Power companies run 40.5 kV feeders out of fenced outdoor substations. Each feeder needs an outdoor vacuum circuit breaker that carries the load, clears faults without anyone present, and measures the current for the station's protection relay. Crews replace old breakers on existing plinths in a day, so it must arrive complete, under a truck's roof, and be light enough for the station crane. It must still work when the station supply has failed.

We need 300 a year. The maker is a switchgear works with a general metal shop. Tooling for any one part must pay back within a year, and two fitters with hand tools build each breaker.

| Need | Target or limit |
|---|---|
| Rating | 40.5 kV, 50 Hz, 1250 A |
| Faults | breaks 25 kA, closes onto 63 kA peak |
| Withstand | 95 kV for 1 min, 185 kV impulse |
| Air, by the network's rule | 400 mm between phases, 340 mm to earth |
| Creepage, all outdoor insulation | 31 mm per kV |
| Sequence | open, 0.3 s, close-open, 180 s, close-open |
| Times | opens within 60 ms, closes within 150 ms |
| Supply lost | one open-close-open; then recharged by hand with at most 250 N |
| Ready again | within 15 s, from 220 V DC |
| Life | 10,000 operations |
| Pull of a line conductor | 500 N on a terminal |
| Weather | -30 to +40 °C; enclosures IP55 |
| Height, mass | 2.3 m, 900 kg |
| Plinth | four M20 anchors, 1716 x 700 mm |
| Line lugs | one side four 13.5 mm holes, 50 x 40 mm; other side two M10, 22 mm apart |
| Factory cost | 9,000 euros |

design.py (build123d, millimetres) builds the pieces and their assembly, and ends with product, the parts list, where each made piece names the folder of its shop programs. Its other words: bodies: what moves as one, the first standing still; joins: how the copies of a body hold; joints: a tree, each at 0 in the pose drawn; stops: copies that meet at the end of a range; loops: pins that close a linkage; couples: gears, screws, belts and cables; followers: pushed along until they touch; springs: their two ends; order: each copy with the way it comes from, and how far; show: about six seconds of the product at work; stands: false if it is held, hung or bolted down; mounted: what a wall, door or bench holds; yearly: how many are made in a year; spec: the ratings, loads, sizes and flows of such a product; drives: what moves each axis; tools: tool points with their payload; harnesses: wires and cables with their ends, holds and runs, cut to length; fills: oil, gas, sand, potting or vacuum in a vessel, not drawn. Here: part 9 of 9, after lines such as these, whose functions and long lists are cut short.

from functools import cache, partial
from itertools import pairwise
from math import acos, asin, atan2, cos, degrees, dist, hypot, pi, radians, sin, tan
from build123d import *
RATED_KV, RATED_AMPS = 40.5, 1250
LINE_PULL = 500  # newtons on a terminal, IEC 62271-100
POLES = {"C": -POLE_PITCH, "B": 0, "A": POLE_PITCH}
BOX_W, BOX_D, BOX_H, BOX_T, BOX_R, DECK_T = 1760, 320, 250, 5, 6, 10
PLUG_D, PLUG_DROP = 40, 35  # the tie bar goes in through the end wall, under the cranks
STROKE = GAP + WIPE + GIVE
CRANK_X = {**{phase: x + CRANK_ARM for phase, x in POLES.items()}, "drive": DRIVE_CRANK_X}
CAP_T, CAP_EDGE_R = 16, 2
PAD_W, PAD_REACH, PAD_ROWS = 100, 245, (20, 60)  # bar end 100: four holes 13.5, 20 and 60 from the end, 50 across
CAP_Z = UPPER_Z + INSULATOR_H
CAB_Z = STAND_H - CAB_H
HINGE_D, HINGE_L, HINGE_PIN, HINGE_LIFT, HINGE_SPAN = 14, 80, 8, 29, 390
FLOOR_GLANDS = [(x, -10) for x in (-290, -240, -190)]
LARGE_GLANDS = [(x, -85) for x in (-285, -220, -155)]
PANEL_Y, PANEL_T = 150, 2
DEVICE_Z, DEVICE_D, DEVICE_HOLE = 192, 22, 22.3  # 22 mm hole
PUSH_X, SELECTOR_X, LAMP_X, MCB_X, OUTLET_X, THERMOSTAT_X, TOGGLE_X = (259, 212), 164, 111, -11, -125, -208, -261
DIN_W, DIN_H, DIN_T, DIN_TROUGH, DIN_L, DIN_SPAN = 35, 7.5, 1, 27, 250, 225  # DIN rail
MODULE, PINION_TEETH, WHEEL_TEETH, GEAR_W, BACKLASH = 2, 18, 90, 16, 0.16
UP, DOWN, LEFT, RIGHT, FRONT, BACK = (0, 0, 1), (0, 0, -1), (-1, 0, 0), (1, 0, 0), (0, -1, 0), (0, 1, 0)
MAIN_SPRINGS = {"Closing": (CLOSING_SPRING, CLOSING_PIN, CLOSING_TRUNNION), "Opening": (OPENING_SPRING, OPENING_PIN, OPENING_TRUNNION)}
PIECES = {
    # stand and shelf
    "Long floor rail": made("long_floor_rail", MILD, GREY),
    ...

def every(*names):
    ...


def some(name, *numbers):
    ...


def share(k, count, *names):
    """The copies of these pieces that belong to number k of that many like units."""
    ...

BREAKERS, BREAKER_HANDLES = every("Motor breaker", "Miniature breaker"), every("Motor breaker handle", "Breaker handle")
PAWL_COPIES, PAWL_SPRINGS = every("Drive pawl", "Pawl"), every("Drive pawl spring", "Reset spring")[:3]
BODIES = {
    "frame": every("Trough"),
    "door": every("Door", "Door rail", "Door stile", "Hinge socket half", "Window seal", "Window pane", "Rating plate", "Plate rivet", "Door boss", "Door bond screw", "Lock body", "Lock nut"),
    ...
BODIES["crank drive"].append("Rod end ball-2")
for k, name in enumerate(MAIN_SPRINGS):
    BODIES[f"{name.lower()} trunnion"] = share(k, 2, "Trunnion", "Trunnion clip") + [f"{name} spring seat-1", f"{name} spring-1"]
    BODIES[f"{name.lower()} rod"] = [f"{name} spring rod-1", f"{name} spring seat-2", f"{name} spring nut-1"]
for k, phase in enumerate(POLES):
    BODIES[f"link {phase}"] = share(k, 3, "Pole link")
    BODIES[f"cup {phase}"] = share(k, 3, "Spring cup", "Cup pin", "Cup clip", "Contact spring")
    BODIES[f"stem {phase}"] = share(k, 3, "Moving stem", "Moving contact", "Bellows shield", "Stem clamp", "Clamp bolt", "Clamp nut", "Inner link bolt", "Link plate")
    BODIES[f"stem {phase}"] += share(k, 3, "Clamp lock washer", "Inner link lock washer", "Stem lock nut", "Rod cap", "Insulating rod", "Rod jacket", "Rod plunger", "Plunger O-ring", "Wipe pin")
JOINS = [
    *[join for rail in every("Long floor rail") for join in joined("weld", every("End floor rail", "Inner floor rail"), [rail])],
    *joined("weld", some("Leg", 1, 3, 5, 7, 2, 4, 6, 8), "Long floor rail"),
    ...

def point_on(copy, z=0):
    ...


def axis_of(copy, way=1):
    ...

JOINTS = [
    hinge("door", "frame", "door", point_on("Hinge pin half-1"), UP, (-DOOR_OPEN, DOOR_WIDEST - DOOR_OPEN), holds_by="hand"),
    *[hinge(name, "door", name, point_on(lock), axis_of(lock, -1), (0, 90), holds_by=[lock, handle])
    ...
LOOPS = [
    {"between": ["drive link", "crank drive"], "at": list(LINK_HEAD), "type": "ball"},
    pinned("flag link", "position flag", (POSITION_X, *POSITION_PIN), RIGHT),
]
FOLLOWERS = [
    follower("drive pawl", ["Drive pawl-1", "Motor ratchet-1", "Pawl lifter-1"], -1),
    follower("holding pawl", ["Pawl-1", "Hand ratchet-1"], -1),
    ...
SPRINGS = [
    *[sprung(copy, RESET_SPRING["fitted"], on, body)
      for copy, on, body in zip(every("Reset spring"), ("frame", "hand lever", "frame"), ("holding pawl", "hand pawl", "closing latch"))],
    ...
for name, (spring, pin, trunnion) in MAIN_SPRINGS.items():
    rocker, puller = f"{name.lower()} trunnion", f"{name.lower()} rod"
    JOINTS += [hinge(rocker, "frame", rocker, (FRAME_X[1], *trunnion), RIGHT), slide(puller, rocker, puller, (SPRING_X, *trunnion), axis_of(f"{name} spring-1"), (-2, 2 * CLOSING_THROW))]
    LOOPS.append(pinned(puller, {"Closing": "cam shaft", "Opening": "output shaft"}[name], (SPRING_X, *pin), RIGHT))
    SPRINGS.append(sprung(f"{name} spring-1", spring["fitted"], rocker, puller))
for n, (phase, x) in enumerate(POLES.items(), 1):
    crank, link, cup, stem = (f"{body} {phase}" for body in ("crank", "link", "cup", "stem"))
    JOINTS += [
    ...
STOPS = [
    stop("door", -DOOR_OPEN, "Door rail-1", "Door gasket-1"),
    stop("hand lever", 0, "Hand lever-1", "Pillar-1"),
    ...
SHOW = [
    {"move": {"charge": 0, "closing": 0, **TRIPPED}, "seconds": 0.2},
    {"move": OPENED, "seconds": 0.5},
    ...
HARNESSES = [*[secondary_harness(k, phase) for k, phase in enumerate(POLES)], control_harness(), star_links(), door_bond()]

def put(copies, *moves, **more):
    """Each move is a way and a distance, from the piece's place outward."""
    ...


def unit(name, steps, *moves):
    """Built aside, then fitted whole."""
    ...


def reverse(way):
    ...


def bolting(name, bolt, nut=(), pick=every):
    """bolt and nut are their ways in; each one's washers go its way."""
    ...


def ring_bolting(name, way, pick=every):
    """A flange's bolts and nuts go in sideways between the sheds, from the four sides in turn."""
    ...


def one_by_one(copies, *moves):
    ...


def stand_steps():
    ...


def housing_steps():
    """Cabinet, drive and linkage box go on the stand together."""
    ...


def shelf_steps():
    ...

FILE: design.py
def rail_steps(rail, devices, stops, way):
    """Rail devices slide on from one end, the farthest first."""
    row = sorted(devices + stops, key=lambda copy: Vector(point_on(copy)).dot(Vector(way)))
    handles = {breaker: [handle] for breaker, handle in zip(BREAKERS, BREAKER_HANDLES)}
    return [put([rail]), *[put([copy, *handles.get(copy, [])], way, DIN_L) for copy in row]]


def cabinet_steps():
    return [
        put("Cabinet shell"),
        put(every("Cabinet floor", "Cabinet roof"), BACK, 400),
        put(every("Rail boss", "Wall lacing bar"), RIGHT, 30, BACK, 400),
        put(every("Guard lug", "Service frame"), LEFT, 30, BACK, 400),
        put("Floor lacing bar", UP, 20, BACK, 400),
        put(every("Roof lacing bar", "Roof boss"), DOWN, 20, BACK, 400),
        put("Roof bond screw", DOWN, 40, BACK, 100),
        put("Door frame", BACK, 50),
        put("Hinge pin half", LEFT, 30),
        put("Hinge ring", UP, 40),
        put("Door gasket", BACK, 40),
        put("Roof grommet", UP, 20),
        put("Wall breather", RIGHT, 30),
        put("Wall breather nut", LEFT, 60, BACK, 400),
        put(every("Floor gland", "Large gland"), DOWN, 30),
        put(every("Floor gland plug", "Large gland plug"), UP, 70, BACK, 400),
        put(every("Floor gland nut", "Large gland nut"), UP, 60, BACK, 400),
        put("Wall gland", FRONT, 30),
        put("Wall gland nut", BACK, 20, DOWN, 40, BACK, 420),
        *unit("terminal rail", rail_steps("Wall rail-1", every("Control terminal"), some("End stop", 5, 6), BACK), RIGHT, 60, BACK, 400),
        *unit("relay rail", rail_steps("Wall rail-2", every("Secondary terminal", "Relay"), some("End stop", 7, 8, 9, 10), BACK), RIGHT, 60, BACK, 400),
        put("Earth bar", RIGHT, 60, BACK, 400),
        put(every("Rail screw", "Earth bar screw", "Earth lug screw"), RIGHT, 100, BACK, 400),
    ]


def pawl_steps(k, way):
    return one_by_one([PAWL_COPIES[k], *share(k, 3, "Pawl screw", "Pawl peg", "Pawl anchor"), PAWL_SPRINGS[k]], way, 80)


def bearing_steps(k, outward):
    carriers, screws, bearing = [
        (some("Bearing carrier", 1) + every("Backstop carrier"), every("Carrier screw")[:3] + every("Gear side bolt")[4:], "Backstop"),
        (some("Bearing carrier", 2, 3), every("Carrier screw")[3:], "Roller bearing"),
    ][k]
    rings = [share(k, 2, "Bearing outer ring", "Bearing inner ring"), *zip(every(f"{bearing} outer ring"), every(f"{bearing} inner ring"))]
    return [put(carriers, outward, 80), put(screws, outward, 80), *[put(list(pair), reverse(outward), 150) for pair in rings]]


def coil_steps(k, way):
    """Built and tried on the bench, then screwed under its bracket."""
    own, ahead = partial(share, k, 2), axis_of(f"Coil frame-{k + 1}")
    behind, over = reverse(ahead), axis_of(own("Coil screw")[0])
    winding = [put(own("Coil winding")), put(own("Coil tab"), reverse(way), 20)]
    spool = [put(own("Coil bobbin")), *unit(f"winding {k + 1}", winding, ahead, 60), put(own("Coil washer"), ahead, 20)]
    coil = [
        put(own("Coil frame")),
        *unit(f"spool {k + 1}", spool, reverse(way), 50),
        put(own("Coil bush"), behind, 20),
        put(own("Coil core"), ahead, 30),
        put(own("Coil core screw"), ahead, 30),
        put(own("Armature spring"), behind, 20),
        *unit(f"armature {k + 1}", [put(own("Armature")), put(own("Armature pin"), ahead, 20), put(own("Armature shim"), ahead, 60)], behind, 100),
        put(own("Armature clip"), reverse(over), 30),
    ]
    return [*unit(f"coil {k + 1}", coil, way, 80), put(own("Coil screw"), over, 60)]


def damper_steps():
    """Filled with oil and capped upright, then screwed into its bracket."""
    piston = [put("Damper piston"), put("Damper valve", BACK, 20), put("Damper valve clip", LEFT, 25)]
    cap = [put("Damper cap"), put("Damper O-ring", FRONT, 20), put("Damper foam", BACK, 30), put("Damper sealing ring", BACK, 40)]
    damper = [put("Damper cylinder"), put("Damper sleeve", FRONT, 70), put("Damper spring", FRONT, 80), *unit("piston", piston, FRONT, 50), *unit("damper cap", cap, FRONT, 70), put("Damper nut", BACK, 50)]
    return unit("damper", damper, FRONT, 30, RIGHT, 80)


def gear_side_steps():
    return [
        put("Gear side plate"),
        put(every("Pawl block", "Trip coil bracket", "Damper bracket"), RIGHT, 80),
        *bearing_steps(0, LEFT),
        put(every("Small bush")[:5] + ["Snap bushing-1"], LEFT, 40),
        put(every("Reset anchor", "Stop pin"), RIGHT, 150),
        *pawl_steps(1, RIGHT),
        *coil_steps(0, RIGHT),
        *damper_steps(),
        put(every("Motor", "Motor shaft"), RIGHT, 200),
        put("Motor screw", LEFT, 60),
        put("Pinion", LEFT, 60),
        put("Pinion screw", DOWN, 120),
        put(every("Pillar", "Stop post"), RIGHT, 200),
        put(every("Gear side bolt")[:4], LEFT, 60),
        put("Pawl lifter", LEFT, 60),
        put("Lifter bolt", RIGHT, 60),
    ]


def spring_side_steps():
    return [
        put("Spring side plate"),
        put(every("Closing coil bracket", "Buffer bracket"), LEFT, 40),
        put("Latch buffer", DOWN, 20),
        *bearing_steps(1, RIGHT),
        put(every("Small bush")[5:] + every("Large bush"), RIGHT, 80),
        put(some("Snap bushing", 2, 3), LEFT, 80),
        *[put(some(name, *numbers), way, 80) for name in ("Tie mount", "Tie mount screw") for numbers, way in (([1], LEFT), ([2, 3], RIGHT))],
        *unit("charge flag", [put(["Flag pivot-3"]), put("Charge flag", RIGHT, 40), put(["Flag pivot nut-1"], RIGHT, 20)], LEFT, 7, UP, 30, LEFT, 120),
        put("Interlock anchor", LEFT, 80),
        *coil_steps(1, LEFT),
        put(every("Auxiliary switch", "Auxiliary rotor"), RIGHT, 120),
        put(every("Limit switch", "Limit plunger"), LEFT, 120),
        *[put(f"Limit switch {part}", RIGHT, 120) for part in ("washer", "screw")],
        put(every("Auxiliary screw", "Limit switch nut"), LEFT, 120),
    ]


def roller_steps(name, *moves):
    """Its needle bearings are pressed in first."""
    bearings = zip(every(f"{name} cup"), every(f"{name} needles"))
    return unit(name.lower(), [put(name), *[put(list(parts), RIGHT, 40) for parts in bearings]], *moves)


def drive_steps():
    hand_ratchet = [put("Hand ratchet"), put("Latch roller stud", RIGHT, 50), *roller_steps("Latch roller", RIGHT, 50), put("Latch roller clip", FRONT, 20)]
    cam_shaft = [
        put("Cam shaft"),
        *one_by_one(every("Closing cam") + ["Cam spacer-2", "Snail-1"], RIGHT, 160),
        put(["Cam spacer-1"], LEFT, 200),
        *unit("hand ratchet", hand_ratchet, LEFT, 160),
        *unit("hand lever", [put("Lever sleeve"), put("Hand lever", RIGHT, 40), *pawl_steps(2, RIGHT)], LEFT, 160),
    ]
    output_shaft = [
        put("Output shaft"),
        put("Damper arm", LEFT, 100),
        *one_by_one(every("Output lever"), RIGHT, 180),
        *roller_steps("Cam roller", BACK, 60),
        put("Roller pin", RIGHT, 180),
        put(["Rod end-1", "Rod end ball-1"], UP, 120),
        put("Rod end pin", RIGHT, 140),
    ]
    half_shaft = [put("Half shaft"), put("Trip paddle", LEFT, 130), put(["Cross pin-1"], BACK, 50), put(["Reset peg-1"], UP, 60)]
    closing_latch = [
        put("Closing latch shaft"),
        put("Closing latch", LEFT, 130),
        put("Closing paddle", RIGHT, 130),
        *one_by_one(["Interlock washer-1", "Closing interlock-1", "Interlock peg-1", "Interlock washer-2"], RIGHT, 130),
        *[put([pin], axis_of(pin), 90) for pin in (*some("Cross pin", 2, 3, 4), "Reset peg-2")],
    ]
    flag = [put("Position flag"), put("Flag link", LEFT, 20), put(["Flag pivot-2"], LEFT, 30), put(["Flag pivot nut-2"], RIGHT, 30)]
    springs = []
    for k, name in enumerate(MAIN_SPRINGS):
        way = axis_of(f"{name} spring-1")
        stack = [f"{name} spring {part}" for part in ("seat-1", "seat-2", "nut-1")]
        steps = [put(some("Trunnion", k + 1)), put(f"{name} spring rod", reverse(way), 260), *one_by_one([stack[0], f"{name} spring-1", *stack[1:]], way, 220)]
        springs += unit(f"{name.lower()} spring", steps, RIGHT, 340)
    return [
        *gear_side_steps(),
        *unit("cam shaft", cam_shaft, RIGHT, 300),
        *unit("output shaft", output_shaft, RIGHT, 300),
        *unit("half shaft", half_shaft, RIGHT, 300),
        put("Trip latch", FRONT, 27, UP, 260),
        put("Trip latch shaft", RIGHT, 300),
        *[put([pin], axis_of(pin), 220) for pin in every("Trip latch pin", "Trip latch peg")],
        put("Stop bar", RIGHT, 300),
        *unit("closing latch", closing_latch, RIGHT, 300),
        put(some("Reset spring", 3) + every("Half shaft spring"), RIGHT, 12),
        put("Trip latch spring", axis_of("Trip latch peg-1"), 12),
        *unit("position flag", flag, RIGHT, 100),
        put(["Flag pivot-1"], RIGHT, 100),
        *unit("spring side", spring_side_steps(), RIGHT, 160),
        put("Spring side bolt", RIGHT, 120),
        put("Interlock spring", BACK, 12),
        put("Position flag screw", LEFT, 15, BACK, 80),
        put("Latch shaft clip", BACK, 20),
        *unit("gear wheel", [put("Gear wheel"), put("Wheel bush", RIGHT, 40)], LEFT, 60),
        put("Motor ratchet", LEFT, 60),
        *pawl_steps(0, LEFT),
        *one_by_one(every("Flywheel", "Shaft end washer", "Shaft end bolt"), LEFT, 40),
        put(every("Closing crank", "Opening crank"), RIGHT, 100),
        *[put([pin], axis_of(pin, -1), 260) for pin in every("Spring crank pin")],
        *springs,
        put("Trunnion clip", DOWN, 20),
        put("Spring rod screw", RIGHT, 100),
    ]


def linkage_steps():
    steps = []
    for k, name in enumerate(CRANK_X):
        crank = partial(share, k, 4)
        near, far = crank("Crank bush")
        parts = [put(crank("Crank hub")), *one_by_one(crank("Crank arm"), FRONT, 130), put([near], BACK, 30), put([far], FRONT, 30)]
        if name in POLES:
            parts += [put(some("Pole link", k + 1), UP, 60), put(crank("Crank pin"), BACK, 140), put(crank("Crank clip"), DOWN, 100)]
        steps += unit(f"crank {name}", parts, *((LEFT, 160) if name == "A" else (RIGHT, 95)), BACK, 330)
    bar = every("Tie knuckle", "Tie lock nut", "Left-hand lock nut", "Long tie rod", "Short tie rod", "Middle tie rod")
    bar.sort(key=lambda copy: point_on(copy)[0])
    return [
        *steps,
        put("Pivot pin", BACK, 340),
        put("Pivot clip", DOWN, 20),
        put(["Crank pin-4"], BACK, 260),
        put(["Crank clip-4"], DOWN, 20),
        *unit("tie bar", [put(bar[:1]), *one_by_one(bar[1:], RIGHT, 700)], DOWN, PLUG_DROP, RIGHT, BOX_W),
        put("Tie pin", BACK, 45, RIGHT, 43, BACK, 250),
        put("Tie clip", DOWN, 20),
        *[put([plug], axis_of(plug), 30) for plug in every("Blanking plug")],
        put("Deck breather", UP, 80),
    ]


def insulator_steps(k):
    own = partial(share, k, 6)
    lower, upper = ([put([flange]), put([ring], way, 60)] for flange, ring, way in zip(own("Flange"), own("Porcelain O-ring"), (UP, DOWN)))
    return [
        put(own("Porcelain")),
        *unit(f"lower flange {k + 1}", lower, DOWN, 60),
        *unit(f"upper flange {k + 1}", upper, UP, 60),
        put(own("Cement"), in_place="poured"),
        put(own("Cement sealant"), in_place="poured"),
        *[put([ring], way, 20) for ring, way in zip(own("O-ring"), (DOWN, UP))],
    ]


def pole_steps(k, phase):
    own = partial(share, k, 3)
    (lower_ring, upper_ring), (lower_end, upper_end), (lower_half, upper_half), (lower_rim, upper_rim) = map(own, ("Seal ring", "End shield", "Vapour shield", "Shield ring"))
    bottle = [  # brazed shut in the vacuum furnace, in one heat
        put(own("Bottom end plate")),
        *one_by_one([lower_ring, lower_end, *own("Bellows", "Bellows shield", "Moving stem", "Envelope"), lower_half, lower_rim, *own("Moving contact")], UP, 360),
        *one_by_one([*own("Fixed contact"), upper_rim, upper_half, upper_ring, upper_end, *own("Getter", "Top end plate", "Fixed stem")], UP, 360),
    ]
    interrupter = [
        *unit(f"bottle {phase}", bottle),
        put(own("Stem guide"), DOWN, 180),
        put(own("Guide screw"), DOWN, 160),
        put(own("Key screw"), FRONT, 60),
        put(own("Stem shim"), UP, 30),
        put(f"Top cap {phase}", UP, 30),
        *[put(own(f"Stem {part}"), UP, 60) for part in ("plate", "lock washer", "bolt", "cover O-ring", "cover", "cover screw")],
    ]
    insulating_rod = [
        put(own("Insulating rod")),
        put(own("Rod jacket"), in_place="poured"),
        *one_by_one(own("Rod cap", "Stem lock nut"), UP, 60),
        *one_by_one(own("Rod plunger", "Plunger O-ring", "Contact spring", "Spring cup"), DOWN, 130),
        put(own("Wipe pin"), BACK, 70),
    ]
    clamp = [
        put(own("Stem clamp")),
        *bolting("Clamp", (RIGHT, 90), (LEFT, 40), own),
        put(own("Flexible link"), DOWN, 30),
        put(own("Link plate"), FRONT, 70),
        *[put(own(f"Inner link {part}"), UP, 60) for part in ("lock washer", "bolt")],
    ]
    upper = [
        *insulator_steps(2 * k + 1),
        put(own("Potting cushion"), UP, 400),
        *unit(f"interrupter {phase}", interrupter, UP, 530),
        *ring_bolting("Cap", UP, own),
        put(own("Potting"), in_place="poured"),
        put(f"Middle housing {phase}", DOWN, 60),
        *ring_bolting("Upper flange", UP, own),
        *unit(f"clamp {phase}", clamp, DOWN, 100),
        put(own("Palm plate"), DOWN, 90),
        *[put(own(f"Outer link {part}"), DOWN, 90) for part in ("lock washer", "bolt")],
        *unit(f"insulating rod {phase}", insulating_rod, DOWN, 80),
    ]
    base = [put(f"Pole base {phase}"), *one_by_one(own("Base sleeve", "Cup O-ring", "Liner bush", "Desiccant"), UP, 50)]
    return unit(f"pole base {phase}", base, UP, 100) + unit(f"support insulator {phase}", insulator_steps(2 * k), UP, 100), unit(f"upper pole {phase}", upper, UP, 600)


def poles_steps():
    supports, tops = zip(*[pole_steps(k, phase) for k, phase in enumerate(POLES)])
    return [*sum(supports, []), *ring_bolting("Base", UP), *sum(tops, []), *ring_bolting("Lower flange", DOWN), put("Cup pin", BACK, 260), put("Cup clip", DOWN, 20)]


def transformer_steps(k, phase):
    own = partial(share, k, 3)
    back_leg, front_leg = own("Primary leg")
    casting = [
        put(own("CT core")),
        put(own("CT winding"), in_place="wound"),
        put(own("Core saddle"), DOWN, 40),
        put(own("Core earthing pin"), DOWN, 40),
        *unit(f"link side {phase}", [put([back_leg]), put(own("Primary bar"), FRONT, 30), put(own("CT link terminal"), UP, 40)], BACK, 200),
        *unit(f"line side {phase}", [put([front_leg]), put(own("CT line terminal"), UP, 40)], FRONT, 100),
        put(own("Foot insert", "Gland insert"), DOWN, 80),
        put(own("CT screen"), DOWN, 160),
        put(own("Near secondary lead", "Far secondary lead"), DOWN, 150),
        put(own("Terminal insert"), UP, 40),
        put(own("CT body"), in_place="poured"),
        put(own("Secondary screw"), BACK, 60),
        put(own("CT gland"), DOWN, 80),
        put(own("CT base plate"), DOWN, 20),
        put(own("Screen screw"), DOWN, 40),
        *bolting("CT foot", (DOWN, 60), pick=own),
    ]
    return [
        *unit(f"transformer {phase}", casting, UP, 20, FRONT, 400),
        *[step for half, way in enumerate((LEFT, RIGHT)) for step in bolting("CT plate", (UP, 40, way, 60), (DOWN, 40, BACK, 55, DOWN, 160), partial(share, 2 * k + half, 6))],
        *one_by_one(own("CT lid gasket", "CT box lid"), BACK, 20, RIGHT, 250, UP, 200),
        put(own("CT lid screw"), BACK, 30, RIGHT, 250, UP, 200),
        *unit(f"link bar {phase}", [put(f"Link bar {phase}"), put(own("Bimetal plate"), UP, 20)], RIGHT, 250, UP, 700),
        *bolting("Pad", (UP, 60), (DOWN, 30), own),
        *[step for n in (0, 1) for step in bolting("CT terminal", (BACK, 60), (FRONT, 20, UP, 60), partial(share, 2 * k + n, 6))],  # the lower one is tightened first
    ]


def closing_steps():
    control_panel = [
        put("Control panel"),
        put(every("Panel nut", "Heater nut", "Panel boss") + some("Clinch nut", 1, 2), FRONT, 120),
        put("Panel bond screw", FRONT, 120),
        *[put(list(parts), BACK, 110) for parts in zip(every("Push button head", "Selector"), every("Close push button", "Open push button", "Selector knob"))],
        put(every("Signal lamp", "Thermostat"), BACK, 110),
        put(every("Push button contacts", "Selector contacts", "Signal lamp nut", "Light switch"), FRONT, 140),
        put(every("Light switch nut") + some("Legend plate", 1, 2, 3, 4, 7), BACK, 50),
        put("Rail standoff", FRONT, 140),
        put(some("Standoff front screw", 3), BACK, 50),
        *unit("breaker rail", rail_steps("Panel rail-1", BREAKERS + every("Outlet"), some("End stop", 1, 2, 3, 4), RIGHT), FRONT, 160),
        put("Standoff rear screw", FRONT, 80),
        put("Cabinet heater", UP, 20),
        put("Cabinet heater screw", UP, 50),
    ]
    cover = [
        put("Drive cover"),
        put(some("Clinch nut", 3, 4), RIGHT, 400),
        *[put(names, BACK, 70) for names in ("Fascia", every("Button guide", "Counter"))],
        put("Button guide nut", FRONT, 280),
        put(every("Trip button", "Closing button"), BACK, 70),
        put("Button pin", RIGHT, 16, UP, 130),
        put("Strip light", LEFT, 20),
        put("Light screw", LEFT, 50),
    ]
    out = axis_of("Door-1")
    door = [
        put("Door"),
        *[put(name, reverse(out), 40) for name in ("Door rail", "Door stile")],
        put(every("Hinge socket half", "Rating plate", "Window seal"), out, 60),
        put("Window pane", out, 40),
        put("Plate rivet", out, 40),
        *one_by_one(every("Door boss", "Door bond screw"), reverse(out), 40),
        *[put(share(k, 2, "Lock body", "Lock handle", "Lock key"), out, 90) for k in range(2)],
        put("Lock nut", reverse(out), 60),
        put("Lock tongue", reverse(out), 30),
    ]
    return [
        *unit("heater rail", rail_steps("Box rail-1", every("Box terminal"), every("Box end stop"), LEFT), BACK, 150),
        put("Box rail screw", BACK, 150),
        put("Box heater", BACK, 150),
        put("Box heater screw", BACK, 150),
        *unit("control panel", control_panel, UP, 35, BACK, 220),
        put("Panel screw", DOWN, 20, BACK, 120),
        *unit("escutcheon", [put("Escutcheon"), put(some("Legend plate", 5, 6), BACK, 20)], BACK, 100),
        put(some("Standoff front screw", 1, 2), BACK, 100),
        put("Spring guard", BACK, 15, LEFT, 26, BACK, 100),
        put("Guard screw", BACK, 100),
        *[put(f"Service {part}", RIGHT, 40) for part in ("gasket", "cover", "screw")],
        *unit("box cover", [put("Box cover"), put("Cover stop", FRONT, 20)], BACK, 80),
        put("Box cover screw", BACK, 80),
        *unit("drive cover", cover, BACK, 350),
        put("Drive cover screw", BACK, 100),
        *unit("charging handle", [put("Charging handle"), put("Handle grip", UP, 60)], UP, 190, BACK, 220),
        *unit("door", door, UP, HINGE_LIFT + 1, BACK, 100),
    ]


ORDER = [
    *stand_steps(),
    *housing_steps(),
    *linkage_steps(),
    *poles_steps(),
    *shelf_steps(),
    *[step for k, phase in enumerate(POLES) for step in transformer_steps(k, phase)],
    *closing_steps(),
]

product = {
    "name": "Outdoor 40.5 kV vacuum circuit breaker",
    "yearly": 300,
    "pieces": PIECES,
    "bodies": BODIES,
    "joins": JOINS,
    "joints": JOINTS,

    "stops": STOPS,
    "loops": LOOPS,
    "couples": [{"follows": "pinion", "drive": "charge", "ratio": -WHEEL_TEETH / PINION_TEETH, "between": ["Pinion-1", "Gear wheel-1"]}],
    "followers": FOLLOWERS,
    "springs": SPRINGS,
    "drives": [
        {"joint": "charge", "by": ["Motor-1", "Motor shaft-1"], "rated": 95, "peak": 190, "speed": 30, "brake": False},
        {"joint": "trip coil", "by": ["Coil winding-1", "Armature-1"], "rated": 40, "peak": 80, "speed": 800, "brake": False},
        {"joint": "closing coil", "by": ["Coil winding-2", "Armature-2"], "rated": 40, "peak": 80, "speed": 800, "brake": False},
    ],
    "tools": [{"on": f"Top cap {phase}-1", "at": [x, PAD_ROWS[0] - PAD_REACH, CAP_Z + CAP_T], "payload_kg": LINE_PULL // 10} for phase, x in POLES.items()],
    "fills": [{"in": envelope, "of": "vacuum", "litres": 1.7} for envelope in every("Envelope")] + [{"in": "Damper cylinder-1", "of": "hydraulic oil", "litres": 0.018}],  # a low-temperature grade: 13 mm2/s at 40 C, 500 at -40 C
    # Supplies and loads; all wires meet on the terminal rail, and the station's cables come in through the floor: three glands M20 for the supplies, three M32 for control and secondaries.
    # 220 V DC, 0.5 A, breaker 1: charging motor 70 W, through the contacts of relay 1; 1.5 mm2.
    # 220 V DC, 2 A, breaker 2: selector, push buttons, limit switch, motor relay 1, anti-pumping relay 2, auxiliary switch, two coils of 2 A that work in turn, lamp, counter; 1.5 mm2.
    # 230 V AC, 6 A, breaker 3: thermostat and three heaters of 50 W (two through the roof grommet), light and its switch, outlet; 1.5 mm2.
    # Door and control panel have their own earth wires; the drive is earthed through the bare seats of its bolts.
    # Six secondaries of 5 A: a cable 4 x 4 mm2 from each transformer's box, through the shelf and the wall glands; the S2 ends are starred and earthed, 2.5 mm2.
    "harnesses": HARNESSES,
    "stands": False,
    "mounted": every("Long floor rail", "End floor rail"),  # on the plinth, in which the anchor studs are set
    "order": ORDER,
    "show": SHOW,
    "spec": {
        "volts": RATED_KV * 1000,
        "amps": RATED_AMPS,
        "hz": 50,
        "ka": 25,
        "bil_kv": 185,
        "watts_lost": 470,  # 100 micro-ohms a pole at most
        "cooling": "AN",
        "hot": dict.fromkeys(every("Cabinet heater", "Box heater"), 85),  # against condensation
        "ip": "IP55",
        "grams": 810000,  # with its transformers
        "mates": [
            *[[f"Top cap {phase}-1", "bar end 100"] for phase in POLES],
            ["Link bar B-1", "bar end 80"],
            ["CT line terminal-2", "lug M10"],
            ["Earth bolt-1", "stud M12"],
            ["Wall rail-1", "DIN rail"],
            ["Panel rail-1", "DIN rail"],
            ["Cabinet floor-1", "gland hole M20", [*FLOOR_GLANDS[0], CAB_Z], list(DOWN)],
            ["Cabinet floor-1", "gland hole M32", [*LARGE_GLANDS[0], CAB_Z], list(DOWN)],
            ["Control panel-1", "22 mm hole", [SELECTOR_X, PANEL_Y, DEVICE_Z], list(BACK)],
            ["Control panel-1", "cutout 48", [THERMOSTAT_X, PANEL_Y, DEVICE_Z], list(BACK)],
        ],
        "work": [{"drive": "output", "by": "spring", "out": f"stroke {phase}", "travel": STROKE} for phase in POLES],
        "swap": {"pull": list(UP), "grip": "Lifting lug-1", "release": "bolts", "live": False, "tools": True},
        "loads": [{"on": f"Top cap {phase}-1", "newtons": LINE_PULL, "way": list(FRONT), "at": [x, PAD_ROWS[0] - PAD_REACH, CAP_Z + CAP_T]} for phase, x in POLES.items()],
    },
}
